Subject: Six-axis arm for our laser welding cells

We run laser welding cells in our customers' plants and repair them ourselves. We need a floor-mounted six-axis welding arm, 300 a year, to replace a mix of machines for which we can no longer keep spares.

The arm has to carry a 10 kg welding head, taken at the tool face, out to 1,440 mm from the base's turning axis to the centre of the wrist. It should turn at least 150° to each side, and its three main axes should reach 180°/s. It must come back to a taught point within 0.1 mm. Two people with a hoist place it, so keep it under 200 kg.

It bolts to our existing plinths with four M16 anchors on a 308 mm square. The head has seven M6 screws and a 6 mm pin on a 63 mm circle, and centres on a 40 mm spigot. Its fibre and hoses stay outside the arm, because we swap heads often. The supply is 230 V three-phase, 5 kVA. The drives stand in our own cabinet, and its cables plug in at the back of the base.

The cells are indoors, with metal dust, spatter and some splashing. If the power fails, the arm must stay where it is and still know its position when power returns. Our fitters work on site with hand tools. Routine service must be possible with the arm bolted down, and after a motor change they must be able to find each axis's zero again. A collision with the end of travel should damage something small that we can replace.

The builder is a general machine shop. It won't commit to hard moulding or press dies at this volume, and its largest end mill is 19.05 mm.

## Design

## What full stretch asks of the joints

The reach is set by 180 mm from J1 to J2, a 600 mm lower arm, and a forearm 630 mm long and 195 mm offset: 180 + 600 + √(630² + 195²) = 1,439.5 mm. The tool face lies 168 mm further out.

With everything level, the head alone loads J2 with 98 N × 1.43 m = 140 N m. The links bring that to an estimated 481 N m. J3 sees 98 N × 0.83 m = 81 N m from the head and an estimated 176 N m in all. J1 has no gravity load, but turns about 70 kg m² at full stretch (estimated), so 412 N m gives 5.9 rad/s².

## Where the motors go, and what the arm is

| Choice | Alternative | Why the alternative loses |
|---|---|---|
| J3 motor at the elbow | Motor at the shoulder, with a parallel rod | The 3.6 kg motor costs J2 only 3.6 × 9.81 × 0.6 = 21 N m; a rod adds pivots that wear |
| J1 motor on the axis, solid reducer | Hollow reducer, motor beside it | J1 and J2 would no longer share a reducer as a spare |
| Lower arm as a closed box | Open channel | At the 98 × 79 mm waist, with the walls taken as 8 mm, the box has about 100 times the torsion constant (4.1 × 10⁶ against 4 × 10⁴ mm⁴) |
| J6 motor in the wrist | Motor in the forearm, with bevel gears | The 1.2 kg motor adds 1.2 × 9.81 × 0.056 = 0.7 N m at J5; bevel gears add backlash |

The lower arm stands on one side, so arm and elbow come off sideways. The price is torsion: about 41 kg hangs 0.17 m beside the arm's middle, which is 68 N m. That is why the box is closed, with windows only behind the two hubs.

The head's fibre and hoses stay outside, so the wrist needs no bore for them. Two clips on the lower arm hold them.

## Six drives

| Axis | Gravity load, N m | Rated / peak, N m | Motor torque × ratio, N m | Speed |
|---|---|---|---|---|
| J1 | none | 412 / 1,029 | 7.7 × 81 = 624 | 214°/s |
| J2 | 481 | 412 / 1,029 | 624 | 214°/s |
| J3 | 176 | 167 / 412 | 3.18 × 81 = 258 | 211°/s |
| J4 | 21 | 76 / 216 | 1.27 × 50 × 40/24 = 106 | 211°/s |
| J5 | 21 | 32 / 73 | 0.64 × 50 × 32/24 = 43 | 352°/s |
| J6 | none, if the head is centred | 21 / 44 | 0.64 × 50 = 32 | 720°/s |

J1 to J3 use cycloidal reducers, whose own bearings carry the links. J1's bearings hold more than 600 N m of tilting moment at rest; the supplier must confirm that. J4 to J6 use strain wave reducers with crossed roller bearings.

Belts drive J4 and J5. J4's motor sits beside the axis, which leaves a 29 mm bore for the wrist's leads. J5's motor lies across the forearm, 189.9 mm behind the wrist. At peak the J4 belt pulls 216 / 50 / 0.0318 = 136 N. A jack screw tensions each belt.

J5's rating leaves room for a head whose mass centre is about 110 mm ahead of the tool face: (32 − 21) / 98. J2 and J3 have no such room before they get larger reducers.

## Stops that are cheap to break

J2 and J3 each meet 20 mm polyurethane pads, 1° past the range. At J2, peak and gravity together give 1,510 N m / 0.1065 m = 14 kN, or 40 MPa on 356 mm² of pad. At J3 it is 588 / 0.084 = 7 kN and 20 MPa. Speed adds to both: at J2 the head alone brings ½ × 10 × 1.43² × 3.73² = 142 J, or 14 kN more over half the pad's thickness. With the links' share, the pads and cast lugs have still to be worked out. A hard crash crushes a pad held by one M4 screw. J1's stop is a 25 mm pin with a polyurethane sleeve. At full stretch and speed, stopping the arm within the sleeve's 3.5 mm wall takes ½ × 70 × 3.73² / 0.0035 = 139 kN, so J1 needs a replaceable buffer with a longer stroke, to be worked out. It may use the 20° a side that J1 turns beyond the 150° asked for, which is 68 mm at the pin's 194 mm radius. J4 to J6 have no stops, and each needs a small replaceable one; J6's must trail along for part of the way, since ±250° is more than a full turn.

## Getting leads past turning joints

Twelve leads pass J1 in a 31 mm braided sleeve. It rolls between two slide rings at a bend radius of 115 mm, ten times the thickest lead. The bend moves half as far as J1, and leans on smooth liners instead of castings or sheet edges.

From a box behind the turret, a conduit runs along the lower arm to the elbow. At J4, four 5 mm leads twist ±120° over 680 mm, which is 176° a metre. At J5, J6's two leads wind on a drum at 40 mm radius, eight lead diameters, inside a closed tray.

## Materials and processes at 300 a year

| Pieces | Material | Process | What it asks of the shape |
|---|---|---|---|
| Base | Cast iron | Cored sand casting, milled | 1.2° draft, 3 mm stock |
| Turret, lower arm | Ductile iron | Cored sand casting, milled | Core openings; both arm hubs cut in one set-up |
| Elbow, forearm, wrist body, side covers | Aluminium A356, T6 | Cored sand casting, milled | 2.5 mm stock, 3 mm on the covers |
| Drum sheets, junction box, sheet covers, brackets, J5 motor plate | Steel DC01 | Laser, rolled or bent; box lid and back welded together | 1.9 or 3.04 mm sheet |
| J4 motor plate, jack blocks | Steel S235 | Laser or saw, tapped | Plain blanks |
| Trunnion, adapter ring, tool flange | Steel C45 | Turned, drilled; trunnion ground | On the first two, the fits are turned in one chucking |
| Pulleys, J4 ring | Aluminium 6061-T6 | Turned, milled | Tooth grooves open to a plunging cutter |
| Liners | PET | Laser, bent hot | One radius |
| Slide rings, cable tube, tray lid | Acetal | Laser or turned | Plain profiles |
| Lead guide | PA6 | Turned, milled | Round body |
| Lead drum, loop tray | PA12 | Nylon powder printing | Curved channels without a mould |
| Gaskets, mats | NBR, foam | Laser | Flat |
| Battery board | FR4 | Etched, assembled | Flat |

Sand casting gives hollow links without hard dies. Aluminium starts at the elbow, since each kilogram 1 m out costs J2 about 10 N m.

The drum's seats are cut by the 19.05 mm end mill running round the base. Their floor lies 3 mm above the foot, so the cutter passes over it. At J1 to J3, the motor's side is set true to a bore cut together with the reducer's pilot.

## Bought parts

Motors with brakes and absolute encoders, reducers, belts, seals, the wrist bearing, connectors, conduit, its cloth jackets, glands, clips, locking pins and stop pads are bought.

## Building and repairing it

The turret is built upside down with J1's drive. The base is lowered on and screwed to it, and the column is turned over. J2's drive, the wired connector plate, the drum and the junction box follow, then lower arm, elbow, forearm and wrist. Conduit and covers come last.

For J1's grease drain, four screws free the front and right drum sheets, and a window in the pedestal gives access; the arm stays bolted down. Two backup cells sit behind a cover with four screws. Each cell feeds the board through its own diode, so that one can be changed while the other keeps the position counts; the board's circuit isn't drawn. Every axis has a pin hole, groove or notch for finding zero. At J2, 0.01 mm of play there moves the tool face by 0.01 × 1,427 / 106.5 = 0.13 mm, so a way to correct taught points after a motor change has to be worked out.

## Check against the brief

| Target | Verdict |
|---|---|
| 10 kg at full reach | Missed as a continuous load: J2 is 17% and J3 5% over rated, both under half of peak. Work there should be kept short, since the reducers carry the load even when the brakes hold. J2 and J3 need reducers rated a fifth above their estimated loads, which the added parts raise: 481 × 1.2 = 577 and 176 × 1.2 = 211 N m. J1 needs the same one as J2, to keep the shared spare; they weigh more and need new seats. If they are wider than the present 190 and 145 mm, J1's slide ring and the stops and pin holes of J2 and J3 must move outward |
| 1,440 mm reach | Met as a nominal figure: 1,439.5 mm |
| ±150° turn | Met: ±170° as drawn, of which J1's longer buffer may take up to 20° a side |
| 180°/s on the main axes | Met: 211°/s at the slowest. 180°/s needs 180 × 81 / 6 = 2,430 rpm, and the 2 kW motors give their rated torque up to 2,000 / 7.7 = 260 rad/s, or 2,480 rpm. The larger reducers must keep the 81:1 ratio and allow this speed |
| 0.1 mm repeatability | To be tested. Pushed sideways with 100 N, the flange moves by an estimated 0.44 mm, so the guides must keep changes in the hoses' pull well under 100 × 0.1 / 0.44 = 23 N, which alone would use up the 0.1 mm |
| Under 200 kg | Open until the parts still to come are weighed: 177 kg as drawn, so they must add less than 23 kg. The turret has four M12 holes for lifting; their bracket isn't in the model yet |
| Plinth and head | Met: four 18 mm holes on a 308 mm square; seven M6 threads and a 6 mm pin hole on a 63 mm circle, round a 40 mm recess. The foot's 32 mm spot faces seat a standard 30 mm washer, so the M16 anchors may be studs or screws; 26 mm ones would take only cap screws. The flange's rim is 75 mm, so a tool that centres on an 80 mm rim won't fit |
| 230 V, 5 kVA | To be tested: the motors' ratings add up to 5.8 kW, so they can't all run at rating together. The drives must cap the total draw at 5 kVA, losses included |
| Dust, spatter and splashes | To be tested. J1's labyrinth doesn't touch, so fine dust is a risk. Spatter can reach the plastic conduit where it loops past J2 and J3, and the cable sleeves beside it, so both loops wear 0.5 mm jackets of silicone-coated glass cloth, and the sleeves are made of it |
| Holds and knows its position without power | Brakes and backup cells are fitted; holding torque to be tested. Missed at J4 and J5 if a belt breaks or comes off: the brake acts through it, so the wrist can drop. Both need a power-off brake on the reducer's input shaft that also closes when the belt breaks, for at least 32 / 50 = 0.64 N m, and a sensor on that shaft to trip it, since the motor's encoder can't see the break; room for them has to be found |
| Service while bolted down, zero recovery | Met for grease and cells; belts and motors can be reached, though the wrist's leads run through J4's belt and must be freed at one end to change it. J2's and J3's brakes come off with their motors, which would let the arm fall, so hardened pins of 10 and 8 mm, supplied with the arm, first lock both joints through their zero holes. 577 N m / 0.1065 m = 5.4 kN and 211 / 0.086 = 2.5 kN bend them to about 570 and 600 MPa; pins of 5 and 6 mm would see 4,500 and 1,400. J2's pin fits only with the lower arm upright, and J3's with the forearm square to it; in any other pose, the hoist must carry the arm while a motor is off. With J4's or J5's motor or belt off, the wrist must be propped until their second brakes are fitted. The model that follows still lacks these locking pins, the lifting bracket, the larger reducers, J1's longer buffer, the stops of J4 to J6, the second brakes of J4 and J5 with their sensors, and the guides for the head's lines beyond the elbow; all must be in it before release. To change J1's reducer, the arm must leave its plinth, as the output screws go in from below |
| Small damage at end of travel | Missed at J1 and at J4 to J6; J2 and J3 open until their pads and lugs are worked out for full speed, then to be tested at it |
| Cables at the back, head's lines outside | Met: two sockets at the base's rear, two clips on the lower arm. Beyond the elbow, the head's lines need guides of their own, whose places have to be worked out from the fibre's smallest bend and the turns of J4 to J6 |
| Shop's limits | Met: no piece made here needs a hard mould, a press die or an end mill over 19.05 mm |

design.py (build123d, millimetres) builds the pieces and their assembly, and ends with product, the parts list, where each made piece names the folder of its shop programs. Its other words: bodies: what moves as one, the first standing still; joins: how the copies of a body hold; joints: a tree, each at 0 in the pose drawn; couples: gears, screws, belts and cables; cables: drawn only; order: each copy with the way it comes from, and how far; show: about six seconds of the product at work; stands: false if it is held, hung or bolted down; mounted: what a wall, door or bench holds; yearly: how many are made in a year; spec: the ratings, loads, sizes and flows of such a product; drives: what moves each axis; tools: tool points with their payload; unit: two parts of one bought reducer or screw. Part 1 of 5:

FILE: design.py
"""Six-axis laser welding arm: 10 kg payload, 1440 mm reach. Each link's pieces are drawn in that link's frame: X forward, Y to its left, Z up."""
import math
from bisect import bisect
from functools import cache
from itertools import accumulate
from typing import NamedTuple

from build123d import *


X, Y, Z = Vector(1, 0, 0), Vector(0, 1, 0), Vector(0, 0, 1)
CUT = Mode.SUBTRACT

# ---- Axes
J2_FORWARD, J2_HEIGHT, ARM_LENGTH, J4_OFFSET, FOREARM_LENGTH, FLANGE_OUT = 180, 445, 600, 195, 630, 168
POSE = {"J1": -83, "J2": 35, "J3": -19.5, "J4": 2, "J5": -80, "J6": 0}  # J2 counts backward, J3 and J5 upward
LIMITS = {"J1": (-170, 170), "J2": (-130, 95), "J3": (-85, 90), "J4": (-120, 120), "J5": (-100, 120), "J6": (-250, 250)}
BASE = Rot(0, 0, -90)
TURRET = BASE * Rot(0, 0, POSE["J1"])
ARM = TURRET * Pos(J2_FORWARD, 0, J2_HEIGHT) * Rot(0, -POSE["J2"], 0)
ELBOW = ARM * Pos(0, 0, ARM_LENGTH) * Rot(0, -POSE["J3"], 0)
FOREARM = ELBOW * Pos(FOREARM_LENGTH, 0, J4_OFFSET) * Rot(POSE["J4"], 0, 0)
WRIST = FOREARM * Rot(0, -POSE["J5"], 0)
FLANGE = WRIST * Rot(POSE["J6"], 0, 0)

# ---- Shop standards
DRAFT = 1.2
IRON_STOCK, ALLOY_STOCK, LEAD_IN = 3, 2.5, 0.8
SHEET, THICK, PLATE, SHEET_BREAK = 1.9, 3.04, 6.35, 0.3
PITCH = {3: 0.5, 4: 0.7, 5: 0.8, 6: 1, 8: 1.25, 10: 1.5, 12: 1.75}
CLEAR = {3: 3.4, 4: 4.5, 5: 5.5, 6: 6.6, 8: 9, 10: 11, 12: 13.5}
COARSE = {4: 5, 5: 6, 6: 7}  # clearance holes that the laser cuts
HEAD = {3: 5.5, 4: 7, 5: 8.5, 6: 10, 8: 13, 10: 16, 12: 18}
KEY = {3: 2.5, 4: 3, 5: 4, 6: 5, 8: 6, 10: 8, 12: 10}
PILOT_PLAY, BOND = 0.04, 0.05  # off every spigot, and the gap of a bonded seat
POINT = 0.3  # a 118 degree drill's point, by its diameter
GASKET, GASKET_SET, FOAM, FOAM_SET = 1, 0.8, 6, 4  # sheet rubber and sealing foam, free and squeezed


# ---- Bought drive units
class Servo(NamedTuple):
    frame: float
    length: float
    flange: float
    pilot: float
    pilot_high: float
    circle: float
    screw: int
    shaft: float
    shaft_long: float
    key: float


class Cycloidal(NamedTuple):
    """Heights count from the output face toward the motor."""
    outer: float
    pilot: float
    circle: float
    screw: int
    flange_from: float
    flange_to: float
    length: float
    output: float
    out_circle: float
    out_screw: int
    out_count: int
    hub: float
    seal: float
    motor_at: float
    servo: Servo


SERVO_2KW = Servo(130, 136, 14, 110, 5, 145, 8, 22, 57, 6)
SERVO_1KW = Servo(80, 152, 10, 70, 3, 90, 6, 19, 35, 6)
SERVO_400W = Servo(60, 118, 8, 50, 3, 70, 5, 14, 30, 5)
SERVO_200W = SERVO_400W._replace(length=95)
LARGE = Cycloidal(190, 160, 175, 8, 24, 48, 76, 135, 100, 12, 8, 36, 52, 107, SERVO_2KW)
SMALL = Cycloidal(145, 124, 135, 6, 25, 45, 65, 105, 76, 10, 6, 28, 42, 88, SERVO_1KW)
CASE_SCREWS, CASE_THREAD, SEAL_WIDE, OUTPUT_RECESS, DOWEL = 16, 18, 7, 4, 8
DOWEL_LONG, DOWEL_SHANK, DOWEL_HEAD, DOWEL_LAND = 18, DOWEL + 0.02, DOWEL - 0.03, 1.6  # a diamond pin clocks each output, and leaves the centring to the pilot; its lands are those of DIN 6321 C
OUTPUT_DOWEL = f"DIAMOND {DOWEL}x{DOWEL_LONG}"


# ---- Ways of drawing
def sin(degrees):
    return math.sin(math.radians(degrees))


def cos(degrees):
    return math.cos(math.radians(degrees))


def lean(height):
    """The draft over that height."""
    return abs(height) * sin(DRAFT) / cos(DRAFT)


def polar(r, degrees, z=0.0):
    return Vector(r * cos(degrees), r * sin(degrees), z)


def facing(at, way):
    return Plane(at, x_dir=Y if abs(way.X) > 0.9 else X if abs(way.X) < 1e-6 else Y.cross(way) if abs(way.Z) > 1e-6 else Z, z_dir=way)


def ring(face, circle, count, start=0.0, height=0.0):
    """The points of a bolt circle."""
    return [face.from_local_coords((circle / 2 * cos(a), circle / 2 * sin(a), height)) for a in (start + 360 * k / count for k in range(count))]


def on(face, height=0.0, u=0.0, v=0.0):
    return face.from_local_coords((u, v, height))


def corners(*points):
    """Corners (u, v, radius), anticlockwise, as the discs (u, v, radius) that round them; a hollow corner's radius is negative."""
    discs = []
    for before, here, after in zip(points[-1:] + points, points, points[1:] + points[:1]):
        a, b = (Vector(*before[:2]) - Vector(*here[:2])).normalized(), (Vector(*after[:2]) - Vector(*here[:2])).normalized()
        centre = Vector(*here[:2]) + (a + b) * (here[2] / abs(a.cross(b).Z))
        discs.append((centre.X, centre.Y, math.copysign(here[2], b.cross(a).Z)))
    return discs


def oblong(u0, u1, v0, v1, r):
    return corners((u0, v0, r), (u1, v0, r), (u1, v1, r), (u0, v1, r))


def tangents(discs, inset=0.0):
    """For each disc: its centre and radius, and the directions of the points where a band round all of them meets and leaves it."""
    ways = [math.degrees(math.atan2(b[1] - a[1], b[0] - a[0]) - math.acos((a[2] - b[2]) / math.dist(a[:2], b[:2]))) for a, b in zip(discs, discs[1:] + discs[:1])]
    return [(u, v, r - inset, a, a + (b - a) % 360 if r > 0 else a - (a - b) % 360) for (u, v, r), a, b in zip(discs, ways[-1:] + ways, ways)]


def band(discs, inset=0.0):
    """The outline of arcs and straights that runs round the discs."""
    arcs = [[Vector(u + r * cos(t), v + r * sin(t)) for t in (a, (a + b) / 2, b)] for u, v, r, a, b in tangents(discs, inset)]
    return Wire([edge for arc, after in zip(arcs, arcs[1:] + arcs[:1]) for edge in (Edge.make_three_point_arc(*arc), Edge.make_line(arc[2], after[0]))])


def prism(face, discs, low, high, inset=0.0):
    return Solid.extrude(face.offset(low) * Face(band(discs, inset)), face.z_dir * (high - low))


def drafted(face, discs, low, high, parting=0.0, inset=0.0):
    """A prism that is widest at the parting and leans in toward both ends."""
    levels = [low, parting, high] if low < parting < high else [low, high]
    near = min(abs(h - parting) for h in levels)
    return Solid.make_loft([face.offset(h) * band(discs, inset + lean(abs(h - parting) - near)) for h in levels], ruled=True)


def turned(face, profile):
    """A body of revolution about the face's normal; the profile is (radius, height), with a third number on a rounded corner."""
    points = [Vector(p[0], 0, p[1]) for p in profile]
    section = Face(Wire.make_polygon([p for p, q in zip(points, points[1:] + points[:1]) if (p - q).length > 1e-6]))
    for point, corner in zip(points, profile):
        if len(corner) > 2:
            section = section.fillet_2d(corner[2], [section.vertices().sort_by_distance(point)[0]])
    return Solid.revolve(face * section, 360, Axis(face.origin, face.z_dir))


def rod(face, d, low, high):
    return Solid.make_cylinder(d / 2, high - low, face.offset(low))


def stud(face, d, high, edge=1.5):
    """A cast boss with draft and a rounded edge."""
    return turned(face, [(0, 0), (d / 2 + lean(high), 0), (d / 2, high, edge), (0, high)])


def block(x0, x1, y0, y1, z0, z1):
    return Solid.make_box(x1 - x0, y1 - y0, z1 - z0, Plane((x0, y0, z0)))


def edges_on(shape, face, height=0.0):
    return [e for e in shape.edges() if all(abs(face.to_local_coords(e @ t).Z - height) < 1e-3 for t in (0, 0.4, 1))]


def eased(shape, face, height, r):
    """The shape with its edges in that plane rounded."""
    return shape.fillet(r, edges_on(shape, face, height))


def roofed(shape, ridge, way, pull):
    """The shape with draft on the face that looks that way: two slopes from a ridge on the parting."""
    for side in (1, -1):
        shape = shape.split(Plane(ridge, z_dir=way * cos(DRAFT) + pull * (side * sin(DRAFT))), Keep.BOTTOM)
    return shape


def section(x, y0, y1, z0, z1, n, steps=24):
    """The outline across X at x, widest at z = 0, with draft toward z0 and z1. n: 2 an ellipse, 3 full, 8 nearly square."""
    turns = [180 * k / steps for k in (0, 1 / 3, *range(1, steps), steps - 1 / 3, steps)]
    unit = [Vector(cos(a), sin(a) * (a < 180)) / (abs(cos(a)) ** n + abs(sin(a)) ** n) ** (1 / n) for a in turns]
    halves = [[(x, (y0 + y1) / 2 + ((y1 - y0) / 2 - lean(high) * p.Y) * p.X, high * p.Y) for p in unit] for high in (z1, z0)]
    return Wire([Edge.make_bspline(poles, [0, 0, 0, *range(steps + 1), steps, steps, steps], 3) for poles in halves])


def flowing(rows, count, face=Plane.XY):
    """A smooth solid through rows (x, y0, y1, z0, z1, n), lofted at even steps on curves that never overshoot them."""
    steps = [math.hypot(b[0] - a[0], max(abs(v - u) for u, v in zip(a[1:5], b[1:5]))) for a, b in zip(rows, rows[1:])]
    rates = [[(v - u) / h for u, v in zip(a, b)] for a, b, h in zip(rows, rows[1:], steps)]
    slopes = [rates[0], *([2 * p * q / (p + q) if p * q > 0 else 0 for p, q in zip(a, b)] for a, b in zip(rates, rates[1:])), rates[-1]]
    ends, sections = [0, *accumulate(steps)], []
    for s in (i * ends[-1] / (count - 1) for i in range(count)):
        k = min(bisect(ends, s), len(steps)) - 1
        t, h = (s - ends[k]) / steps[k], steps[k]
        row = [(1 + 2 * t) * (1 - t) ** 2 * a + t * (1 - t) ** 2 * h * p + t * t * (3 - 2 * t) * b + t * t * (t - 1) * h * q for a, b, p, q in zip(rows[k], rows[k + 1], slopes[k], slopes[k + 1])]
        sections.append(face * section(*row))
    return Solid.make_loft(sections)


# ---- Machined features; "way" points out of the metal, toward the tool
class Bore(NamedTuple):
    floor: Vector
    way: Vector
    d: float
    high: float
    open: float = 0  # the diameter that is already free
    mouth: float = 0  # height of a seat's lead-in


class Flat(NamedTuple):
    face: Plane
    u0: float
    u1: float
    v0: float
    v1: float
    high: float
    r: float = 10

    @property
    def way(self):
        return self.face.z_dir


CUTTER = 19.05


class Track(NamedTuple):
    """The way of the largest end mill along an arc about the face's origin."""
    face: Plane
    r: float
    high: float
    start: float = 0
    end: float = 360

    @property
    def way(self):
        return self.face.z_dir


class Holes(NamedTuple):
    spots: list
    way: Vector
    d: float
    depth: float
    pitch: float = 0  # tapped
    seat: tuple = ()  # diameter and height of a spot face or counterbore above the spots
    reamed: bool = False

    @property
    def drill(self):
        return math.floor((self.d - self.pitch) * 10 + 0.51) / 10 if self.pitch else self.d - 0.2 * self.reamed

    @property
    def drilled(self):
        return self.depth + 3 * self.pitch + 2 * self.reamed


def tapped(spots, way, d, depth, seat=()):
    return Holes(spots, way, d, depth, PITCH[d], seat)


def tapped_through(spots, way, d, thick):
    return tapped(spots, way, d, thick + 2.5 * PITCH[d])


def cleared(spots, way, d, depth, seat=0.0):
    return Holes(spots, way, CLEAR[d], depth, 0, (HEAD[d] + 1.5, seat) if seat else ())


def removed(cut):
    """The solids that a feature takes away."""
    if isinstance(cut, Flat):
        return [prism(cut.face, oblong(cut.u0, cut.u1, cut.v0, cut.v1, cut.r), 0, cut.high)]
    if isinstance(cut, Track):
        inner, outer, turns = cut.r - CUTTER / 2, cut.r + CUTTER / 2, (cut.start, (cut.start + cut.end) / 2, cut.end)
        if cut.end - cut.start == 360:
            return [turned(cut.face, [(inner, 0), (outer, 0), (outer, cut.high), (inner, cut.high)])]
        first, last = (polar(cut.r, a) + polar(CUTTER / 2, a + side) for a, side in ((cut.start, -90), (cut.end, 90)))
        rim = [*(polar(outer, a) for a in turns), last, *(polar(inner, a) for a in turns[::-1]), first, polar(outer, cut.start)]
        return [Solid.extrude(cut.face * Face(Wire([Edge.make_three_point_arc(*rim[k:k + 3]) for k in (0, 2, 4, 6)])), cut.way * cut.high)]
    if isinstance(cut, Bore):
        r = cut.d / 2
        wall = [(r, cut.mouth - LEAD_IN), (r + LEAD_IN + 0.1, cut.mouth + 0.1), (0, cut.mouth + 0.1)] if cut.mouth else [(r, cut.high), (0, cut.high)]
        return [turned(facing(cut.floor, cut.way), [(0, 0), (r, 0), *wall])]
    r, core = cut.d / 2, cut.drill / 2
    top = [(r, 0), (cut.seat[0] / 2, 0), (cut.seat[0] / 2, cut.seat[1]), (0, cut.seat[1])] if cut.seat else [(r, 1), (0, 1)]
    low = [(core, -cut.depth), (r, -cut.depth)] if core < r else []
    return [turned(facing(spot, cut.way), [(0, -cut.drilled - POINT * cut.drill), (core, -cut.drilled), *low, *top]) for spot in cut.spots]


def machine(cuts):
    """Takes the features off the part that is being built."""
    for kind in (Flat, Track, Bore, Holes):
        if solids := [solid for cut in cuts.values() if isinstance(cut, kind) for solid in removed(cut)]:
            add(solids, mode=CUT)


# ---- The three cycloidal joints share their seats; each plane is a reducer's output face, its normal toward the motor
J1_AT = Plane((0, 0, 235))
J2_AT = Plane((J2_FORWARD, -104, J2_HEIGHT), x_dir=X, z_dir=Y)
J3_AT = Plane((0, -98, 0), x_dir=X, z_dir=Y)
J2_ON_ARM, J3_ON_ARM = Plane((0, J2_AT.origin.Y, 0), x_dir=X, z_dir=Y), Plane((0, J3_AT.origin.Y, ARM_LENGTH), x_dir=X, z_dir=Y)
J1_PORT, J2_PORT, J3_PORT = (-18, -73), (12, -74), (0, 50)  # grease goes in beside the motor, through the gears, and out at the middle of the output
GREASE_GAP, PORT_SUNK, CAST_THROAT = 4, 3, 2


def seal_floor(unit):
    return unit.motor_at - unit.servo.pilot_high - 3 - SEAL_WIDE


def grease_port(spot, way, sunk, deep):
    """M8x1 in a spot face, and the way behind it."""
    return {"port": Holes([spot], way, 8, 8, 1, (12.5, sunk + 1)), "way": Holes([spot], way, 5, deep)}


def case_seats(name, at, unit, port, faced, sunk, stock, pad):
    """What the housing that holds a cycloidal reducer and its motor needs. The datum bore is cut with the reducer's pilot, and the motor's side is set true to it."""
    servo, up, down, datum = unit.servo, at.z_dir, -at.z_dir, unit.hub + 8
    wall = unit.motor_at - unit.length - GREASE_GAP
    return {
        f"{name} flange seat": Bore(on(at, unit.flange_to), down, faced, sunk + stock + 1, unit.pilot - 2 * stock),
        f"{name} reducer pilot": Bore(on(at, unit.length + 1), down, unit.pilot, unit.length + 1 - unit.flange_to, unit.pilot - 2 * stock, unit.length + 1 - unit.flange_to),
        f"{name} datum bore": Bore(on(at, unit.motor_at + stock + 1), down, datum, wall + stock + 1, unit.hub + 2 * CAST_THROAT, wall + stock + 1),
        f"{name} case screws": tapped(ring(at, unit.circle, CASE_SCREWS, 180 / CASE_SCREWS, unit.flange_to), down, unit.screw, CASE_THREAD),
        f"{name} motor face": Flat(at.offset(unit.motor_at), -pad, pad, -pad, pad, stock + 1),
        f"{name} motor pilot": Bore(on(at, unit.motor_at - servo.pilot_high - 1), up, servo.pilot, servo.pilot_high + 1, datum, servo.pilot_high + 1),
        f"{name} seal seat": Bore(on(at, seal_floor(unit)), up, unit.seal, SEAL_WIDE + 2, datum, SEAL_WIDE + 2),
        f"{name} motor screws": tapped(ring(at, servo.circle, 4, 45, unit.motor_at), up, servo.screw, 1.75 * servo.screw + 1.5),
        **{f"{name} grease {part}": cut for part, cut in grease_port(on(at, unit.motor_at - PORT_SUNK, *port), up, PORT_SUNK, wall - PORT_SUNK + 2).items()},
    }


def output_seats(name, at, unit, plate, stock, faced):
    """What the link that is screwed to a cycloidal reducer's output needs."""
    return {
        f"{name} hub face": Bore(on(at, OUTPUT_RECESS), at.z_dir, faced, stock + 1),
        f"{name} output pilot": Bore(on(at), at.z_dir, unit.output, OUTPUT_RECESS, 0, OUTPUT_RECESS),
        f"{name} dowel": Holes([ring(at, unit.out_circle, 1)[0]], at.z_dir, DOWEL, DOWEL_LONG / 2, reamed=True),
        f"{name} output screws": cleared(ring(at, unit.out_circle, unit.out_count, 180 / unit.out_count, -plate), -at.z_dir, unit.out_screw, plate + 1, stock + 1),
        **{f"{name} drain {part}": cut for part, cut in grease_port(on(at, -plate), -at.z_dir, stock, plate + 1).items()},
    }


def port_pad(port):
    """The cast rib that carries a grease port."""
    u, v = port
    return oblong(u - 11, u + 11, *sorted((v * 0.7, v * 1.45)), 3)


def gear_room(unit, stock):
    """The profile of the core that forms a reducer's pilot bore, grease room and seal throat, out through its motor's face."""
    roof, throat, face = unit.length + GREASE_GAP, unit.hub / 2 + CAST_THROAT, unit.motor_at + stock + 1
    return [(unit.pilot / 2 - stock, unit.flange_to - stock), (unit.pilot / 2 - stock, roof, 2), (throat, roof, 2), (throat, face), (0, face)]


# ---- End stops of J2 and J3. Just past each end of the range, a milled face of the lower arm meets a polyurethane pad that is screwed to a milled lug of the other link
PAD, PAD_WEB, OVERRUN = 20, 4, 1  # the pad's edge, what is left under its screw, and degrees past the range
J2_STOP_ANGLES, J2_STOP_R, J2_STOP_Y, J3_STOP = (67, 93), 106.5, -96, (25.5, -84, -84)  # the middles of the arm's faces, about each axis
J2_STOPS = [Plane((J2_STOP_R * cos(a), J2_STOP_Y, J2_STOP_R * sin(a)), x_dir=Y, z_dir=Vector(sin(a), 0, -cos(a)) * side) for a, side in zip(J2_STOP_ANGLES, (1, -1))]
J3_STOPS = [Plane((side * J3_STOP[0], *J3_STOP[1:]), x_dir=Y, z_dir=X * side) for side in (1, -1)]
STOPPED = {j: (LIMITS[j][0] - OVERRUN, LIMITS[j][1] + OVERRUN) for j in ("J2", "J3")}


def moved(place, face):
    return Plane(place * Location(face))


J2_PADS = [moved(Pos(J2_FORWARD, 0, J2_HEIGHT) * Rot(Y=-a), face.offset(PAD).reverse()) for a, face in zip(STOPPED["J2"], J2_STOPS)]
J3_PADS = [moved(Rot(Y=a), face.offset(PAD).reverse()) for a, face in zip(STOPPED["J3"], J3_STOPS)]


def flank(face, way, deep):
    """The side cut that finishes a stop's face, to that depth past its middle."""
    return Flat(Plane(face.origin - way * deep, x_dir=face.z_dir, z_dir=way), 0, 14, 2 - PAD, PAD - 2, deep + PAD / 2 + IRON_STOCK, 6.5)


def pad_seats(name, pads):
    """The cut leaves a ledge that keeps each pad from turning."""
    return {**{f"{name} pad seat {k + 1}": flank(face, -Y, PAD / 2) for k, face in enumerate(pads)},
            **{f"pad screw {k + 1}": tapped([face.origin], face.z_dir, 4, 9.5) for k, face in enumerate(pads)}}


# ---- J1's harness rolls in a braided polyamide sleeve between two slide rings, one on the base's floor and one under the turret's deck, and leans on two smooth liners of one radius
TRUNK, TRACK_R, SLIDE_THICK, SLIDE_R, SLIDE_SPAN, SLIDE_SCREW_R = 31, 137, 3, (102, 145), (220, 443), 108.5
CLIP_ANGLES, SLIDE_ANGLES = (226, 244, 258), (300, 385, 435)  # the first clip grips the leads, the others the sleeve
LINER_R, LINER_THICK, DRUM_LINER_Z, DRUM_LINER_HALF = 162, 3, (31, 198), 116  # outside radius; the base's liner leaves the clips open
DRUM_LINER_MIDDLE = CLIP_ANGLES[-1] + 6 + DRUM_LINER_HALF
SKIRT_LINER_Z, SKIRT_NOTCH = (200, 284), (13, 32)  # it hangs into the drum as a labyrinth; half the angle and the depth of its notch for the clips
SKIRT_LINER_MIDDLE, SKIRT_LINER_HALF = sum(CLIP_ANGLES[1:]) / 2 - 180, 179.8


def slide_screws(z, angles=CLIP_ANGLES + SLIDE_ANGLES):
    return [polar(SLIDE_SCREW_R, a, z) for a in angles]


# ---- Base
FOOT, FOOT_HIGH, FOOT_CORNER, ANCHORS, ANCHOR_HOLE = 356, 25, 24, 308, 18
DRUM_R, DRUM_FOOT, DRUM_TOP, SPIGOT_TOP, DRUM_SCREW_Z = 171, 28, 208, 46, 37
FLOOR, SPIGOT_R, SPIGOT_BORE = FOOT_HIGH + 1, 165.5, LINER_R - IRON_STOCK  # as cast
SEAT_R, SEAT_STEP, SEAT_END = [DRUM_R - sheets * SHEET - 0.05 for sheets in (1, 2)], 72, 143  # the drum's sheets stand on seats that are milled true to J1: radii, and degrees from the front
PEDESTAL_R, PEDESTAL_TOP_R, PEDESTAL_WALL, PEDESTAL_PLATE, PEDESTAL_WINDOW = 96, 88, 15, 20, (-36, 36, 70, 180)  # J1's drain plug is reached through the window
PEDESTAL_WINDOW_AT = 236  # degrees from the front: the window looks out between the porch and the liner's end, behind the right side sheet
BOTTOM_COVER, BOTTOM_CIRCLE, BOTTOM_SUNK = 200, 188, 5  # it shuts the pedestal from below
PORCH_FRONT, PORCH_BACK, PORCH_HALF, PORCH_WINDOW = -136, -246, 74, (-56, 56, 48, 182)
PORCH_STEP = (167.3, 195)  # radius and height of the room for the skirt's liner
PORCH_EARTH, PORCH_TAB = Vector(PORCH_BACK + 24, -44, 60), 16  # the casting's earth point, on a tab behind the connector plate
STOP_X, STOP_PIN, STOP_SUNK, STOP_BOSS = -194, (25, 80), 48, 50
J1_ZERO, J1_ZERO_PIN = polar(DRUM_R + 3.5, 164), 10  # a pin in the porch lies in a groove of the turret's skirt
PORCH = Plane((PORCH_BACK, 0, 0), x_dir=Y, z_dir=X)
PORCH_SCREWS = [(side * 65, z) for side in (-1, 1) for z in (45, 115, 185)]
DRUM_LAP, DRUM_SIDE = 84, 112  # degrees from the front to the screws in the laps, and to the middle of each side sheet
DRUM_SCREWS = {0: (1, 0), **{side * a: sheets for a, sheets in ((DRUM_LAP, (2, 0)), (2 * DRUM_SIDE - DRUM_LAP, (1, 1))) for side in (1, -1)}}  # by angle: the sheets that a screw clamps, and the sheets by which its head lies back
BASE_CUTS = {
    "sole": Flat(Plane((0, 0, 0), x_dir=X, z_dir=-Z), PORCH_BACK - 12, FOOT / 2 + 12, -FOOT / 2 - 12, FOOT / 2 + 12, IRON_STOCK + 1),
    "floor dowels": Holes([Vector(-100, side * ANCHORS / 2, 0) for side in (-1, 1)], -Z, 10, FOOT_HIGH + 1, reamed=True),
    "drain holes": Holes(ring(Plane.XY, 300, 4, 45), -Z, 8, FOOT_HIGH + 3),
    "slide ring screws": tapped_through(slide_screws(0), -Z, 5, FLOOR),
    "bottom cover recess": Bore(Z * BOTTOM_SUNK, -Z, BOTTOM_COVER + 2, BOTTOM_SUNK, 2 * (PEDESTAL_R - PEDESTAL_WALL)),
    "bottom cover screws": tapped(ring(Plane.XY, BOTTOM_CIRCLE, 4, 45, BOTTOM_SUNK), -Z, 4, 10),
    **output_seats("J1", J1_AT, LARGE, PEDESTAL_PLATE, IRON_STOCK, 2 * PEDESTAL_TOP_R + 4),
    "anchor holes": Holes(ring(Plane.XY, ANCHORS * math.sqrt(2), 4, 45, FOOT_HIGH - 1.6), Z, ANCHOR_HOLE, FOOT_HIGH - 1, 0, (32, 2.5)),  # for a standard M16 washer
    "drum seat": Track(Plane.XY.offset(DRUM_FOOT), SEAT_R[0] + CUTTER / 2, SPIGOT_TOP + 1 - DRUM_FOOT, -SEAT_STEP, SEAT_STEP),
    **{f"{name} sheet seat": Track(Plane.XY.offset(DRUM_FOOT), SEAT_R[1] + CUTTER / 2, SPIGOT_TOP + 1 - DRUM_FOOT, *span) for name, span in (("left", (SEAT_STEP, SEAT_END)), ("right", (-SEAT_END, -SEAT_STEP)))},
    "liner seat": Track(Plane.XY.offset(DRUM_LINER_Z[0]), LINER_R - CUTTER / 2, SPIGOT_TOP + 1 - DRUM_LINER_Z[0], SLIDE_SPAN[0] + 4, DRUM_LINER_MIDDLE + DRUM_LINER_HALF + 1),
    "porch top": Flat(Plane.XY.offset(DRUM_TOP), PORCH_BACK - 14, PORCH_FRONT, -PORCH_HALF - 10, PORCH_HALF + 10, IRON_STOCK + 1),  # the turret's skirt passes over it
    "stop pin seat": Bore(Vector(STOP_X, 0, DRUM_TOP - STOP_SUNK), Z, STOP_PIN[0], STOP_SUNK, 0, STOP_SUNK),
    "knock-out hole": Holes([Vector(STOP_X, 0, DRUM_TOP - STOP_SUNK)], Z, 10, 10),
    "J1 zero hole": Holes([J1_ZERO + Z * DRUM_TOP], Z, J1_ZERO_PIN, 12, reamed=True),
    "connector face": Flat(Plane((PORCH_BACK, 0, 0), x_dir=Y, z_dir=-X), -PORCH_HALF - 8, PORCH_HALF + 8, -DRUM_TOP - 12, 8, IRON_STOCK + 1),
    "connector plate screws": tapped([on(PORCH, 0, *p) for p in PORCH_SCREWS], -X, 5, 11),
    "earth seat": Bore(PORCH_EARTH, -X, 22, IRON_STOCK),
    "earth screw": tapped([PORCH_EARTH], -X, 5, 10),
    **{f"drum screw {k + 1}": tapped_through([polar(SEAT_R[under + over - 1], a, DRUM_SCREW_Z)], polar(1, a), 5, SEAT_R[0] - SPIGOT_BORE) for k, (a, (under, over)) in enumerate(DRUM_SCREWS.items())},
}


def porch_side(z):
    """Half the porch's width at that height."""
    return PORCH_HALF + 3 - lean(z + IRON_STOCK)


@cache
def base_skin():
    top, inner, (step, low) = J1_AT.origin.Z + OUTPUT_RECESS + IRON_STOCK, SPIGOT_BORE, PORCH_STEP
    with BuildPart() as porch:
        add(eased(drafted(Plane.XY, oblong(PORCH_BACK - 20, PORCH_FRONT, -porch_side(-IRON_STOCK), porch_side(-IRON_STOCK), 7.5), -IRON_STOCK, DRUM_TOP + 2, -IRON_STOCK), Plane.XY, DRUM_TOP + 2, 2))
        add(turned(Plane.XY, [(0, low), (step, low, 2), (step + lean(20), low + 20), (0, low + 20)]), mode=CUT)
    with BuildPart() as plinth:  # the stock for the drum's seats, and the blend at their foot
        raw = SEAT_R[0] + IRON_STOCK
        add(turned(Plane.XY, [(LINER_R, FOOT_HIGH - 1), (raw + 2.5, FOOT_HIGH - 1), (raw, DRUM_FOOT + 3, 4), (raw - lean(SPIGOT_TOP - DRUM_FOOT), SPIGOT_TOP, 1), (LINER_R, SPIGOT_TOP)]))
        add(drafted(Plane.XY, corners((0, 0, 3), *((*tuple(polar(FOOT, side * (SEAT_END - 0.5)))[:2], 3) for side in (1, -1))), 20, 50, 50), mode=CUT)
    with BuildPart() as skin:
        add(eased(drafted(Plane.XY, oblong(-FOOT / 2, FOOT / 2, -FOOT / 2, FOOT / 2, FOOT_CORNER), -IRON_STOCK, FOOT_HIGH, -IRON_STOCK), Plane.XY, FOOT_HIGH, 3))
        add(turned(Plane.XY, [(0, 10), (SPIGOT_R, 10), (SPIGOT_R, FOOT_HIGH), (SPIGOT_R - lean(SPIGOT_TOP - FOOT_HIGH), SPIGOT_TOP, 2), (inner + 0.5, SPIGOT_TOP, 2), (inner, FLOOR, 3),
                              (PEDESTAL_R, FLOOR, 5), (PEDESTAL_TOP_R, top - 30), (PEDESTAL_TOP_R - 1, top, 2), (0, top)]))
        add(plinth.part)
        add(porch.part)
    return skin.part


@cache
def base_cores():
    roof = J1_AT.origin.Z - PEDESTAL_PLATE - 2
    mouth = PEDESTAL_R - PEDESTAL_WALL + 3
    half, inner = PORCH_WINDOW[1] + 7, SPIGOT_BORE
    with BuildPart() as porch:  # the window, on two tail prints, and the pocket behind its sill
        add(prism(PORCH, oblong(*PORCH_WINDOW, 10), -20, PORCH_FRONT - PORCH_BACK))
        add(prism(PORCH, oblong(*PORCH_WINDOW[:2], FLOOR - 4, PORCH_WINDOW[2] + 12, 10), 12, -PORCH_BACK - DRUM_R - 1))
        add(block(PORCH_BACK - 45, PORCH_BACK - IRON_STOCK, -PORCH_HALF - 10, PORCH_HALF + 10, -IRON_STOCK - 2, DRUM_TOP + 10))
        add(drafted(Plane.XY, oblong(12 - inner, PORCH_FRONT + 16, -half, half, 6), FLOOR + 0.5, PORCH_STEP[1] + 5, FLOOR))
        add(stud(Plane((STOP_X, 0, PORCH_WINDOW[3] + 1), z_dir=-Z), STOP_BOSS - 4, PORCH_WINDOW[3] + 9 + STOP_SUNK - DRUM_TOP, 4), mode=CUT)
        add(prism(Plane(PORCH_EARTH, x_dir=Y, z_dir=X), [(0, 0, 9), (-18, 0, 14)], -2, PORCH_TAB), mode=CUT)
    pedestal = turned(Plane.XY, [(0, -50), (mouth - 3, -50), (mouth, -IRON_STOCK), (PEDESTAL_TOP_R - PEDESTAL_WALL, roof, 10), (0, roof)])
    return [pedestal, porch.part, prism(Plane.YZ.rotated((0, 0, PEDESTAL_WINDOW_AT)), oblong(*PEDESTAL_WINDOW, 20), 60, PEDESTAL_R + 4)]


def make_base():
    with BuildPart() as base:
        add(base_skin())
        for core in base_cores():
            add(core, mode=CUT)
        machine(BASE_CUTS)
    return base.part


# ---- Turret
SIDE = Plane.XZ  # outlines in x and z; its heights count toward -Y
DISC_R, DISC_LOW, DISC_TOP, DISC_PLATE, J1_BOSS_R = 171, 210, 306, 12, 100
CEILING = DISC_TOP - DISC_PLATE
J1_COLLAR, COLLAR_PAD = (90, 332), (-91, 48.5)  # radius and top; rear and half width where the junction box seals on it
CUP_R, CUP_WALL, CUP_BACK, CUP_FLOOR = 105, 9, -80, -9
RIM_Y, RIM_SLANT, WEB_Y, WEB_THICK = 42, 19, 93, 15  # the cup's rim slants back into the web beside the J1 motor
WELL_FRONT, GUSSET_Y, J1_PAD = 78, -70, 60
TOWER = [(J2_FORWARD, J2_HEIGHT, CUP_R), *corners((124, 530, 1), (19, 458, 22), (13, 414, 14), (-68, 414, 30), (-78, 300, 6), (-78, 274, 4), (138, 274, 4), (250, 365, 1))[1:-1]]
WEB_WINDOW = corners((64, 353, 12), (64, 474, 10), (35, 452, 16), (28, 397, 24), (-43, 397, 14), (-43, 353, 14))
WEB_BOSSES = [(81, 475, 24, 8), (81, 333, 24, 8), (-26, 333, 18, 6)]  # x, z, diameter, thread
LIFT_PAD_X, LIFT_PAD_Z, LIFT_PAD, LIFT_PAD_Y, ROOT_BLEND = 57, 260, 31, 173, 3
PAD_PLUG_SUNK = 9  # set screws keep dust out of the pads' through holes while no transport bracket is on
LUG = corners((160, 215, 3), (204, 215, 4), (204, 264, 8), (180, 279, 4), (160, 279, 3))
CABLE_WAY = (-152, -102, -48, 24)
CUP_POCKET = corners((106, 284, 4), (143, 284, 4), (143, 300, 8), (182, 336, 4), (132, 348, 40), (91, 394, 4), (91, 340, 6), (106, 326, 8))  # cored out under the cup
BOX_FEET = [(x, side * 64) for x in (-104, -128) for side in (-1, 1)]
BOX_BACK_SCREWS = [(Vector(-cos(a), sin(a), 0), z) for a in (-22, 22) for z in (256, 288)]
J2_SUNK = J2_AT.origin.Y + LARGE.flange_to - CUP_BACK
# The lugs on the cup's back that carry J2's pads, each drawn about the axis with the arm's face upright on x = 0
# To bear a whole pad, the front one stands a little out from under the cup
J2_LUGS = [corners((17, 92, 2), (58, 72, 3), (68, 86, 4), (38, 116, 10), (17, 118, 2)), corners((-58, 72, 3), (-17, 92, 2), (-17, 119, 2), (-50, 117, 14), (-72, 90, 4))]
J2_LUG_R, J2_LUG_Y = 97.5, J2_STOP_Y - PAD / 2  # inner radius and top
J2_ZERO, J2_ZERO_PIN = (-90, -57), 10  # a pin through an ear of the arm enters the rear lug, and locks the joint while its motor is off


def rim_y(x):
    return min(RIM_Y + (J2_FORWARD - x) * sin(RIM_SLANT) / cos(RIM_SLANT), WEB_Y)


TURRET_CUTS = {
    **case_seats("J1", J1_AT, LARGE, J1_PORT, 2 * J1_BOSS_R + 3, 0, IRON_STOCK, J1_PAD + 0.5),
    **case_seats("J2", J2_AT, LARGE, J2_PORT, LARGE.outer + 1, J2_SUNK, IRON_STOCK, LARGE.servo.frame / 2 + 3),
    "box feet": tapped_through([Vector(*p, DISC_TOP) for p in BOX_FEET], Z, 5, DISC_PLATE),
    "slide ring screws": tapped(slide_screws(CEILING), -Z, 5, 6.5),
    "skirt edge": Track(Plane(Z * DISC_LOW, x_dir=X, z_dir=-Z), LINER_R + IRON_STOCK, IRON_STOCK + 1),
    "liner seat": Track(Plane(Z * SKIRT_LINER_Z[1], x_dir=X, z_dir=-Z), LINER_R - CUTTER / 2, SKIRT_LINER_Z[1] - DISC_LOW + 1),
    **pad_seats("J2", J2_PADS),
    "J1 zero groove": Bore(J1_ZERO + Z * (DISC_LOW + 24), -Z, J1_ZERO_PIN, 25),
    "J2 zero hole": Holes([Vector(J2_FORWARD + J2_ZERO[0], J2_LUG_Y, J2_HEIGHT + J2_ZERO[1])], -Y, J2_ZERO_PIN, 18, reamed=True),
    **{f"web boss {k + 1}": tapped([Vector(x, rim_y(x) + 11, z)], Y, thread, 11) for k, (x, z, _, thread) in enumerate(WEB_BOSSES)},
    **{f"lifting pads {name}": tapped([Vector(x, side * LIFT_PAD_Y, LIFT_PAD_Z) for x in (-LIFT_PAD_X, LIFT_PAD_X)], Y * side, 12, 28) for name, side in (("left", 1), ("right", -1))},
    **{f"box back screw {k + 1}": tapped_through([way * DISC_R + Z * z], way, 4, DISC_R - LINER_R) for k, (way, z) in enumerate(BOX_BACK_SCREWS)},
}


@cache
def turret_skin():
    bend = J2_FORWARD - (WEB_Y - RIM_Y) * cos(RIM_SLANT) / sin(RIM_SLANT)
    with BuildPart() as tower:
        add(drafted(SIDE, TOWER, -WEB_Y - 5, -CUP_BACK))
        add(prism(Plane.XY, corners((-120, WEB_Y, 1), (bend, WEB_Y, 60), (320, rim_y(320), 1), (320, 140, 1), (-120, 140, 1)), 250, 600), mode=CUT)
        fillet([e for e in tower.edges() if all(abs((e @ t).Y - rim_y((e @ t).X)) < 1.2 for t in (0, 0.5, 1)) and not (e.length > 100 and abs((e % 0).Z) > 0.9999)], 2.5)
        fillet(edges_on(tower.part, SIDE, -CUP_BACK), 3)
    with BuildPart() as root:  # the blend from the web and the cup's rim into the disc
        with BuildLine(Plane.XY.offset(DISC_TOP)) as path:
            FilletPolyline((-71, WEB_Y), (bend, WEB_Y), (J2_FORWARD, RIM_Y), radius=60)
        sweep(Plane((-71, WEB_Y, DISC_TOP), x_dir=Y, z_dir=X) * Face(band(corners((-6, -4, 1), (20, -4, 1), (20, 0.6, 0.5), (0, 2, 13), (-1.2, 19, 0.5), (-6, 19, 1)))), path.line)
        add(rod(Plane.XY, 2 * DISC_R - 14, DISC_LOW, J2_HEIGHT), mode=Mode.INTERSECT)
    with BuildPart() as skin:
        add(turned(Plane.XY, [(0, DISC_LOW - IRON_STOCK - 1), (DISC_R, DISC_LOW - IRON_STOCK - 1), (DISC_R, DISC_TOP + 0.5, 7), (0, DISC_TOP + 5)]))
        add(tower.part)
        add(root.part)
        add(prism(Plane.XY, oblong(-93, -60, -60, 60, 2), DISC_TOP, J1_COLLAR[1] + 1))
        add(eased(drafted(SIDE, oblong(-32, 32, DISC_TOP - 6, DISC_TOP + 15, 7), 70, 98, 70), SIDE, 98, 3))  # over two of J1's case screws
        add([Pos(J2_FORWARD, 0, J2_HEIGHT) * Rot(Y=90 - a - turn) * drafted(SIDE, lug, -CUP_BACK - 8, -J2_LUG_Y) for a, turn, lug in zip(J2_STOP_ANGLES, STOPPED["J2"], J2_LUGS)])
        add(drafted(SIDE, WEB_WINDOW, -WEB_Y - 2, -60, -WEB_Y - 2), mode=CUT)
        with BuildPart() as lug:
            add(drafted(SIDE, LUG, -17, 17))
            add([prism(Plane.XY, corners(*[(x, side * y, 1) for x, y in ((168, 18), (210, 9), (210, 30), (168, 30))][::side]), 200, 290) for side in (1, -1)], mode=CUT)
        add(lug.part)
        for side in (1, -1):
            pads = Plane((0, 0, LIFT_PAD_Z), x_dir=X, z_dir=Y * side)
            add([eased(drafted(pads, oblong(x - LIFT_PAD / 2, x + LIFT_PAD / 2, -LIFT_PAD / 2, LIFT_PAD / 2, 8), 145, LIFT_PAD_Y), pads, LIFT_PAD_Y, 2) for x in (-LIFT_PAD_X, LIFT_PAD_X)])
            fillet(skin.edges(Select.NEW), ROOT_BLEND)
        add([stud(facing((x, rim_y(x) - 7, z), Y), d, 18) for x, z, d, _ in WEB_BOSSES])
        fillet(skin.edges(Select.NEW), ROOT_BLEND)
    return skin.part


@cache
def turret_cores():
    inner, low, level, face = LINER_R - IRON_STOCK, DISC_LOW - IRON_STOCK, J1_AT.origin.Z, LARGE.motor_at + IRON_STOCK
    pad = LARGE.servo.frame / 2 + 1
    skirt = [(0, low - 34), (DISC_R + 8, low - 34), (DISC_R + 8, low), (inner, low), (inner, CEILING, 8), (J1_BOSS_R + 0.5, CEILING)]
    with BuildPart() as under:  # the skirt, J1's gear room and the cable way
        add(turned(J1_AT, [*((r, z - level, *rounded) for r, z, *rounded in skirt), (J1_BOSS_R, LARGE.flange_to - IRON_STOCK), *gear_room(LARGE, IRON_STOCK)]))
        add(prism(Plane.XY, oblong(*CABLE_WAY, 14), CEILING - 5, DISC_TOP + 1))
        add(eased(eased(prism(SIDE, CUP_POCKET, -36, 66), SIDE, -36, 3), SIDE, 66, 3))
    with BuildPart() as well:  # the room between web and gusset, over J1's motor pad
        add(prism(Plane.XY, corners((-200, -79, 3), (-78, -79, 2), (-78, GUSSET_Y, 2), (WELL_FRONT, GUSSET_Y, 6), (WELL_FRONT, WEB_Y - WEB_THICK, 27), (-200, WEB_Y - WEB_THICK, 3)), DISC_TOP, 560))
        add(prism(SIDE, corners((-100, DISC_TOP + 6, 3), (-40, DISC_TOP + 6, 30), (WELL_FRONT - 1, 440, 3), (WELL_FRONT - 1, 559, 3), (-100, 559, 3)), -GUSSET_Y - 8, -CUP_BACK + 3))
        add(turned(Plane.XY, [(0, DISC_TOP - 1), (J1_COLLAR[0] + 1, DISC_TOP - 1), (J1_COLLAR[0] - 1, J1_COLLAR[1], 5), (0, J1_COLLAR[1])]), mode=CUT)
        add(prism(Plane.XY, oblong(COLLAR_PAD[0], -J1_PAD, -COLLAR_PAD[1], COLLAR_PAD[1], 2), DISC_TOP - 1, J1_COLLAR[1]), mode=CUT)
        add(prism(Plane.XY, oblong(-J1_PAD, J1_PAD, -J1_PAD, J1_PAD, 11), DISC_TOP, level + face), mode=CUT)
        add(prism(Plane.XY, port_pad(J1_PORT), DISC_TOP, level + LARGE.motor_at - 0.5), mode=CUT)
    with BuildPart() as shoulder:  # J2's gear room and the motor's cup
        floor, cup = CUP_FLOOR - J2_AT.origin.Y, CUP_R - CUP_WALL
        add(turned(J2_AT, [(0, floor), (cup, floor, 5), (cup, -J2_AT.origin.Y), (cup - 3, floor + 135), (0, floor + 135)]))
        add(prism(J2_AT, oblong(-pad, pad, -pad, pad, 12), floor - 1, face), mode=CUT)
        add(prism(J2_AT, port_pad(J2_PORT), floor - 1, LARGE.motor_at - 0.5), mode=CUT)
        seat, back = LARGE.outer / 2 - IRON_STOCK, CUP_BACK - J2_AT.origin.Y
        add(turned(J2_AT, [(0, -5), (J2_LUG_R - lean(back + 5), -5), (J2_LUG_R, back), (seat, back), (seat, LARGE.flange_to - IRON_STOCK, 2), *gear_room(LARGE, IRON_STOCK)]))
    return [under.part, well.part, shoulder.part]


def make_turret():
    with BuildPart() as turret:
        add(turret_skin())
        for core in turret_cores():
            add(core, mode=CUT)
        machine(TURRET_CUTS)
    return turret.part


# ---- Lower arm: a bowed box in which the conduit runs, with a window behind each hub for the core, the screws and the conduit
ALONG_ARM = Plane((0, 0, 0), x_dir=Z, z_dir=-X)  # rows run along Z; their y is the arm's y, their z the arm's -x
SHOULDER_R, KNUCKLE_R, ARM_WALL, J2_PLATE, J3_PLATE = 95, 70, 8, 20, 16
ARM_BOW = [(-95, -168, -110), (0, -192, -110), (70, -205, -113), (130, -212, -128), (220, -214, -133), (320, -210, -131), (420, -199, -120), (520, -180, -106), (600, -160, -101), (670, -140, -101)]  # z, outer y, inner y
ARM_WAIST = [(60, 86), (130, 72), (220, 60), (320, 52), (420, 49), (480, 52), (540, 62)]  # z, half width
ARM_WINDOWS = [([(0, 0, 76), (30, 130, 18), (0, 129, 20), (-30, 130, 18)], -145), ([(0, ARM_LENGTH, 54), (-30, 461, 10), (0, 462, 12), (30, 461, 10)], -135)]  # outline, and the y at which it begins
BRACKET_Z, BRACKET_Y, BRACKET_X = (168, 432), (-210, -192), (-39, 39)
BRACKET_BOSS, RIB_HIGH, RIB_ASIDE = 14, 4, 4  # a low rib joins each pair of bosses, so that one riser feeds both; it lies aside, to clear the conduit's outlet
J2_BLOCK, J2_TOOTH = corners((-6, 90, 2), (38.5, 90, 2), (38.5, 110, 30), (46, 134, 4), (-6, 146, 4)), corners((-8, 93, 2), (40, 85, 2), (49.5, 108, 3), (-9.5, 118, 3))  # the tooth has J2's stop faces
J3_BLOCK = corners((-31, 462, 10), (31, 462, 10), (29, 528, 2), (0, 521, 60), (-29, 528, 2))
J2_EAR = (-122, -110.5)  # from and to in y
ARM_EARTH = Vector(0, -131, 64)  # on a boss in the shoulder's window
ARM_DIMPLE = Plane((91.5, -122, 8), x_dir=Z, z_dir=polar(1, 12))  # a shallow flat in the shoulder's front

ARM_CUTS = {
    **output_seats("J2", J2_ON_ARM, LARGE, J2_PLATE, IRON_STOCK, 172),
    **output_seats("J3", J3_ON_ARM, SMALL, J3_PLATE, IRON_STOCK, 134),
    "J2 zero hole": Holes([Vector(J2_ZERO[0], J2_EAR[1], J2_ZERO[1])], Y, J2_ZERO_PIN, J2_EAR[1] - J2_EAR[0] + 1, reamed=True),
    "J3 zero pin": Holes([Vector(0, -58, ARM_LENGTH - 86)], Y, 8, 14, reamed=True),  # this pin locks J3 too
    "J2 tooth": Track(J2_ON_ARM.offset(OUTPUT_RECESS), J2_STOP_R - (PAD + CUTTER) / 2, PAD - OUTPUT_RECESS, -J2_STOP_ANGLES[1] - 4, 4 - J2_STOP_ANGLES[0]),  # it passes the reducer's screws
    **{f"J2 stop face {k + 1}": flank(face, Y, PAD / 2 + 2) for k, face in enumerate(J2_STOPS)},
    **{f"J3 stop face {k + 1}": flank(moved(Pos(Z=ARM_LENGTH), face), Y, PAD / 2 + 3) for k, face in enumerate(J3_STOPS)},
    "earth screw": tapped([ARM_EARTH], -Y, 5, 10, (17, 3)),
    **{f"bracket screws {k + 1}": tapped([Vector(x, y, z) for x in BRACKET_X], -Y, 6, 16, (15, 5)) for k, (z, y) in enumerate(zip(BRACKET_Z, BRACKET_Y))},
}


def bow(z):
    """The arm's outer and inner y at that height."""
    k = min(max(bisect([row[0] for row in ARM_BOW], z), 1), len(ARM_BOW) - 1)
    (z0, *a), (z1, *b) = ARM_BOW[k - 1], ARM_BOW[k]
    return [u + (v - u) * (z - z0) / (z1 - z0) for u, v in zip(a, b)]


def arm_stations(wall):
    """z and half width from end to end, that far inside the skin."""
    turns, low, high = (4, 18, 35, 50, 70, 90), SHOULDER_R - wall, KNUCKLE_R - wall
    return [(-low * cos(a), low * sin(a)) for a in turns] + [(z, half - wall) for z, half in ARM_WAIST] + [(ARM_LENGTH + high * cos(a), high * sin(a)) for a in turns[::-1]]


@cache
def arm_skin():
    with BuildPart() as skin:
        add(flowing([(z, *bow(z), -half, half, 8) for z, half in arm_stations(0)], 72, ALONG_ARM))
        for at, r, sunk in ((J2_ON_ARM, 83, 16), (J3_ON_ARM, 63, 10)):
            add(turned(at, [(0, -sunk), (r, -sunk), (r, OUTPUT_RECESS + IRON_STOCK - 1.5), (0, OUTPUT_RECESS + IRON_STOCK + 0.5)]))
        add(eased(drafted(SIDE, J2_BLOCK, 98, 136, 136), SIDE, 98, 1))
        add(eased(drafted(SIDE, J2_TOOTH, -J2_STOP_Y - PAD / 2, 128, 128), SIDE, -J2_STOP_Y - PAD / 2, 1))
        add(prism(SIDE, [(*J2_ZERO, 11), (0.75 * J2_ZERO[0], 0.75 * J2_ZERO[1], 14)], -J2_EAR[1], -J2_EAR[0]))
        add(eased(drafted(SIDE, J3_BLOCK, 72, 120, 120), SIDE, 72, 1))
        add(eased(drafted(SIDE, oblong(-11, 11, 478, 523, 6), 58, 80, 80), SIDE, 58, 2))
        add([stud(facing((x, bow(z)[1] - 9, z), Y), 18, 12, 2.5) for x, z in ((66, 76), (52, 646))])
        add(prism(ARM_DIMPLE, [(0, 0, 10.5), (0, -20, 10.5)], 0, 8), mode=CUT)
    return skin.part


@cache
def arm_cores():
    hubs = ((J2_ON_ARM, SHOULDER_R, J2_PLATE), (J3_ON_ARM, KNUCKLE_R, J3_PLATE))
    floors = [at.origin.Y - plate - 2 for at, _, plate in hubs]
    floor = lambda z: min(bow(z)[1] - ARM_WALL - 1, floors[z > ARM_LENGTH / 2] + 3)
    with BuildPart() as room:
        add(flowing([(z, bow(z)[0] + ARM_WALL, floor(z), -half, half, 8) for z, half in arm_stations(ARM_WALL)], 40, ALONG_ARM))
        add([roofed(prism(SIDE, outline, -y, 270), Y * -262, -Y, X) for outline, y in ARM_WINDOWS])
        add([turned(at, [(0, -plate - 2), (r - 20, -plate - 2, 1), (r - 17, 0), (0, 0)]) for at, r, plate in hubs], mode=CUT)
        for z, y in zip(BRACKET_Z, BRACKET_Y):
            add([prism(SIDE, [(x, z, BRACKET_BOSS / 2), (x + math.copysign(40, x), z, BRACKET_BOSS / 2 + 1)], -y - 25, 10 - y) for x in BRACKET_X], mode=CUT)
            add(prism(SIDE, [(x, z + RIB_ASIDE, BRACKET_BOSS / 2 - 0.5) for x in BRACKET_X], -bow(z + RIB_ASIDE)[0] - ARM_WALL - RIB_HIGH, 10 - y), mode=CUT)
        add(eased(drafted(SIDE, oblong(-19, 19, 473, 508, 10), 84, 135, 135), SIDE, 84, 5))  # the stop block is hollow
        add(stud(facing(ARM_EARTH + Y * 8, -Y), 14, 10), mode=CUT)
    return [room.part]


def make_lower_arm():
    with BuildPart() as arm:
        add(arm_skin())
        add(arm_cores(), mode=CUT)
        machine(ARM_CUTS)
    return arm.part


# ---- Elbow housing
J4_AT = Plane((0, 0, J4_OFFSET), x_dir=Y, z_dir=X)
NOSE_R, NOSE_END, ELBOW_BACK, ELBOW_FRONT, ELBOW_WALL, ELBOW_RIM = 75, 249, 35, 197, 6, 11
LOBE, LEDGE_Y, LEDGE_BACK, LEDGE_TOP = (95, 114, 42), -112, 120, 148
ELBOW_SECTION = [LOBE, (0, J4_OFFSET, NOSE_R), (-36, 84.5, 14), (0, 89.5, 20)]
NECK_Y, NECK_R, NECK_SLANT = (-50, 47), 74, 42
NECK_WAY = Vector(sin(NECK_SLANT), 0, -cos(NECK_SLANT))
NECK_FACE, TIE_MOUNT, TIE_PEG = Plane(NECK_WAY * NECK_R, x_dir=NECK_WAY.cross(Y), z_dir=NECK_WAY), (42, -24), 5
NECK = [(0, 0, NECK_R), (181, 74, 8), (181, 96, 8), (48, 96, 8), (34, 78.5, -6), (-30, 40.5, 34)]
J3_CUP = [(0, 0, NECK_R - 7), (64, 10, 19), (34, 45, 20), (-30, 38, 27)]
SIDE_BOX, SIDE_SCREWS = (124, 190, 76, 254), [(x, z) for x in (131, 183) for z in (84, 165, 246)]
TOP_PAD, TOP_PAD_Z = (83, 135, -30, 30), 278
TOP_PAD_THICK = 11.5  # the pad is cored out from below
CONDUIT_PORT, NOSE_BLEND = (157, 118), 20
GROMMET_AT, GROMMET_HOLE, NECK_ROOF = Plane((142, 4, 69)), 30, 9  # a floor parts the belt's room from the open cable way
J4_FIXED, J4_WALL, J4_PILOT, J4_CIRCLE, J4_SCREWS = 209, 10, 110, 96, 12
J4_FLANGE, J4_FLANGE_CIRCLE, J4_FLANGE_THICK = 142, 132, 14
RING_FROM, RING_WIDE, RING_LIP, RING_SPIGOT = NOSE_END + 1, 15, 3, 116
J4_CENTRES, J4_SLANT, J4_MOTOR_X, J4_POST, J4_POST_SPREAD = 106.7, -45, 157, 48, 40  # for a 375 mm belt
J4_MOTOR = Plane(on(J4_AT, J4_MOTOR_X, J4_CENTRES * cos(J4_SLANT), J4_CENTRES * sin(J4_SLANT)), x_dir=Y, z_dir=X)
J4_POSTS = [(-J4_POST * cos(J4_SLANT) - side * J4_POST_SPREAD * sin(J4_SLANT), -J4_POST * sin(J4_SLANT) + side * J4_POST_SPREAD * cos(J4_SLANT)) for side in (1, -1)]
JACK_BLOCK, JACK_SCREW_SPREAD, J4_PLATE_EDGE, J4_JACK_GAP = (10, 32, 10), 11, -75, 13  # a jack screw sets each belt's tension
J4_JACK = Plane(on(J4_MOTOR, (PLATE + JACK_BLOCK[2]) / 2, J4_PLATE_EDGE - J4_JACK_GAP), x_dir=-Y, z_dir=-X)
J4_JACK_STUDS = [on(J4_JACK, 0, 0, side * JACK_SCREW_SPREAD) for side in (1, -1)]
ZERO_NOTCH, J4_ZERO = 5, polar(NOSE_R + 1, -24)  # a pin lies in the notches of the nose and the ring
WEEP_X = 218
REAR_SILL = 75.2
REAR_SCREWS = [(u + (r - 6) * cos(a), v + (r - 6) * sin(a)) for (u, v, r), turns in zip(ELBOW_SECTION, ((-70, 25), (40, 110, 180), (170,))) for a in turns]
ZERO_EAR, EAR_THICK = Vector(0, NECK_Y[0], -86), (8, 18)
EARS = [[(0, ZERO_EAR.Z, 9), (0, -62, 20)], corners((-40, -44, 3), (-30, 73, 3), (-80, 73, 10), (-97, 50, 14), (-97, -44, 3))]  # the rear one ends below the rear plate's sill, which the cutter must reach
J3_LUGS = [corners((72, 37.5, 3), (100, 35.5, 3), (102, 76, 3), (52, 76, 3)), corners((-96, 44, 3), (-65, 44, 3), (-43, 71, 3), (-79, 71, 9), (-96, 50, 3))]  # they carry J3's pads
PIGTAIL_CLIP = Plane((61, -30, 104), x_dir=Vector(0, -cos(30), -sin(30)), z_dir=-X)  # on a tab of the right wall
ELBOW_CUTS = {
    **case_seats("J3", J3_AT, SMALL, J3_PORT, 2 * NECK_R + 4, 0, ALLOY_STOCK, SMALL.servo.frame / 2 + 3),
    "J3 zero hole": Holes([ZERO_EAR], -Y, 8, 10),
    **pad_seats("J3", J3_PADS),
    "nose face": Bore(on(J4_AT, NOSE_END), X, 2 * NOSE_R + 6, ALLOY_STOCK + 2.5, J4_FLANGE - 10),
    "nose bore": Bore(on(J4_AT, J4_FIXED + 3), X, J4_FLANGE + 1, NOSE_END - J4_FIXED - 3, 72),
    "J4 pilot": Bore(on(J4_AT, J4_FIXED), X, J4_PILOT, 3, 72, 3),
    "J4 zero notch": Bore(on(J4_AT, NOSE_END - 6, J4_ZERO.X, J4_ZERO.Y), X, ZERO_NOTCH, 6),
    "weep hole": Holes([on(J4_AT, WEEP_X, 0, -NOSE_R)], -Z, 4, 5),
    "rear face": Flat(Plane((ELBOW_BACK, 0, 0), x_dir=Y, z_dir=-X), -90, 150, -280, -REAR_SILL, ALLOY_STOCK + 3.5),
    "rear face of the lobe": Flat(Plane((ELBOW_BACK, 0, 0), x_dir=Y, z_dir=-X), 48.5, 150, -100, -58, ALLOY_STOCK + 3.5),
    "rear plate screws": tapped([Vector(ELBOW_BACK, *p) for p in REAR_SCREWS], -X, 4, 9),
    "J4 screws": cleared(ring(J4_AT, J4_CIRCLE, J4_SCREWS, 15, J4_FIXED - J4_WALL), -X, 5, J4_WALL + 2, 3),
    "motor plate posts": tapped([on(J4_MOTOR, PLATE, *p) for p in J4_POSTS], -X, 6, 13, (19, 3)),
    "jack block screws": tapped(J4_JACK_STUDS, -X, 4, 8, (15, 3)),
    "clip seat": Bore(PIGTAIL_CLIP.origin, -X, 22, ALLOY_STOCK + 0.5),
    "clip screw": tapped_through([PIGTAIL_CLIP.origin], -X, 6, 12),
    "side face": Flat(Plane((0, LEDGE_Y, 0), x_dir=X, z_dir=-Y), LEDGE_BACK - 10, ELBOW_FRONT + 10, 60, SIDE_BOX[3] + 10, ALLOY_STOCK + 1),
    "side plate screws": tapped([Vector(x, LEDGE_Y, z) for x, z in SIDE_SCREWS], -Y, 4, 9.5),
    "tie hole": Holes([on(NECK_FACE, 0, *TIE_MOUNT)], NECK_WAY, TIE_PEG, 22),
    "wire feeder pad": tapped([Vector(x, y, TOP_PAD_Z) for x in (94, 124) for y in (-18, 18)], Z, 5, 6),
}


def nose_blend():
    """The fillet from the nose into the front wall; it fades out where the two run flush."""
    def outline(x, wide):
        radii = {a: NOSE_R - 1 + (wide + 1) * cos(min(max(abs(a - 300) - 38, 0) * 90 / 44, 90)) ** 2 for a in range(120, 480, 10)}
        return Wire([Edge.make_spline([on(J4_AT, x, r * cos(a), r * sin(a)) for a, r in radii.items()], periodic=True)])
    return Solid.make_loft([outline(ELBOW_FRONT - 1 + NOSE_BLEND * (1 - cos(a)), NOSE_BLEND * (1 - sin(a)) - 0.4) for a in range(10, 91, 16)])
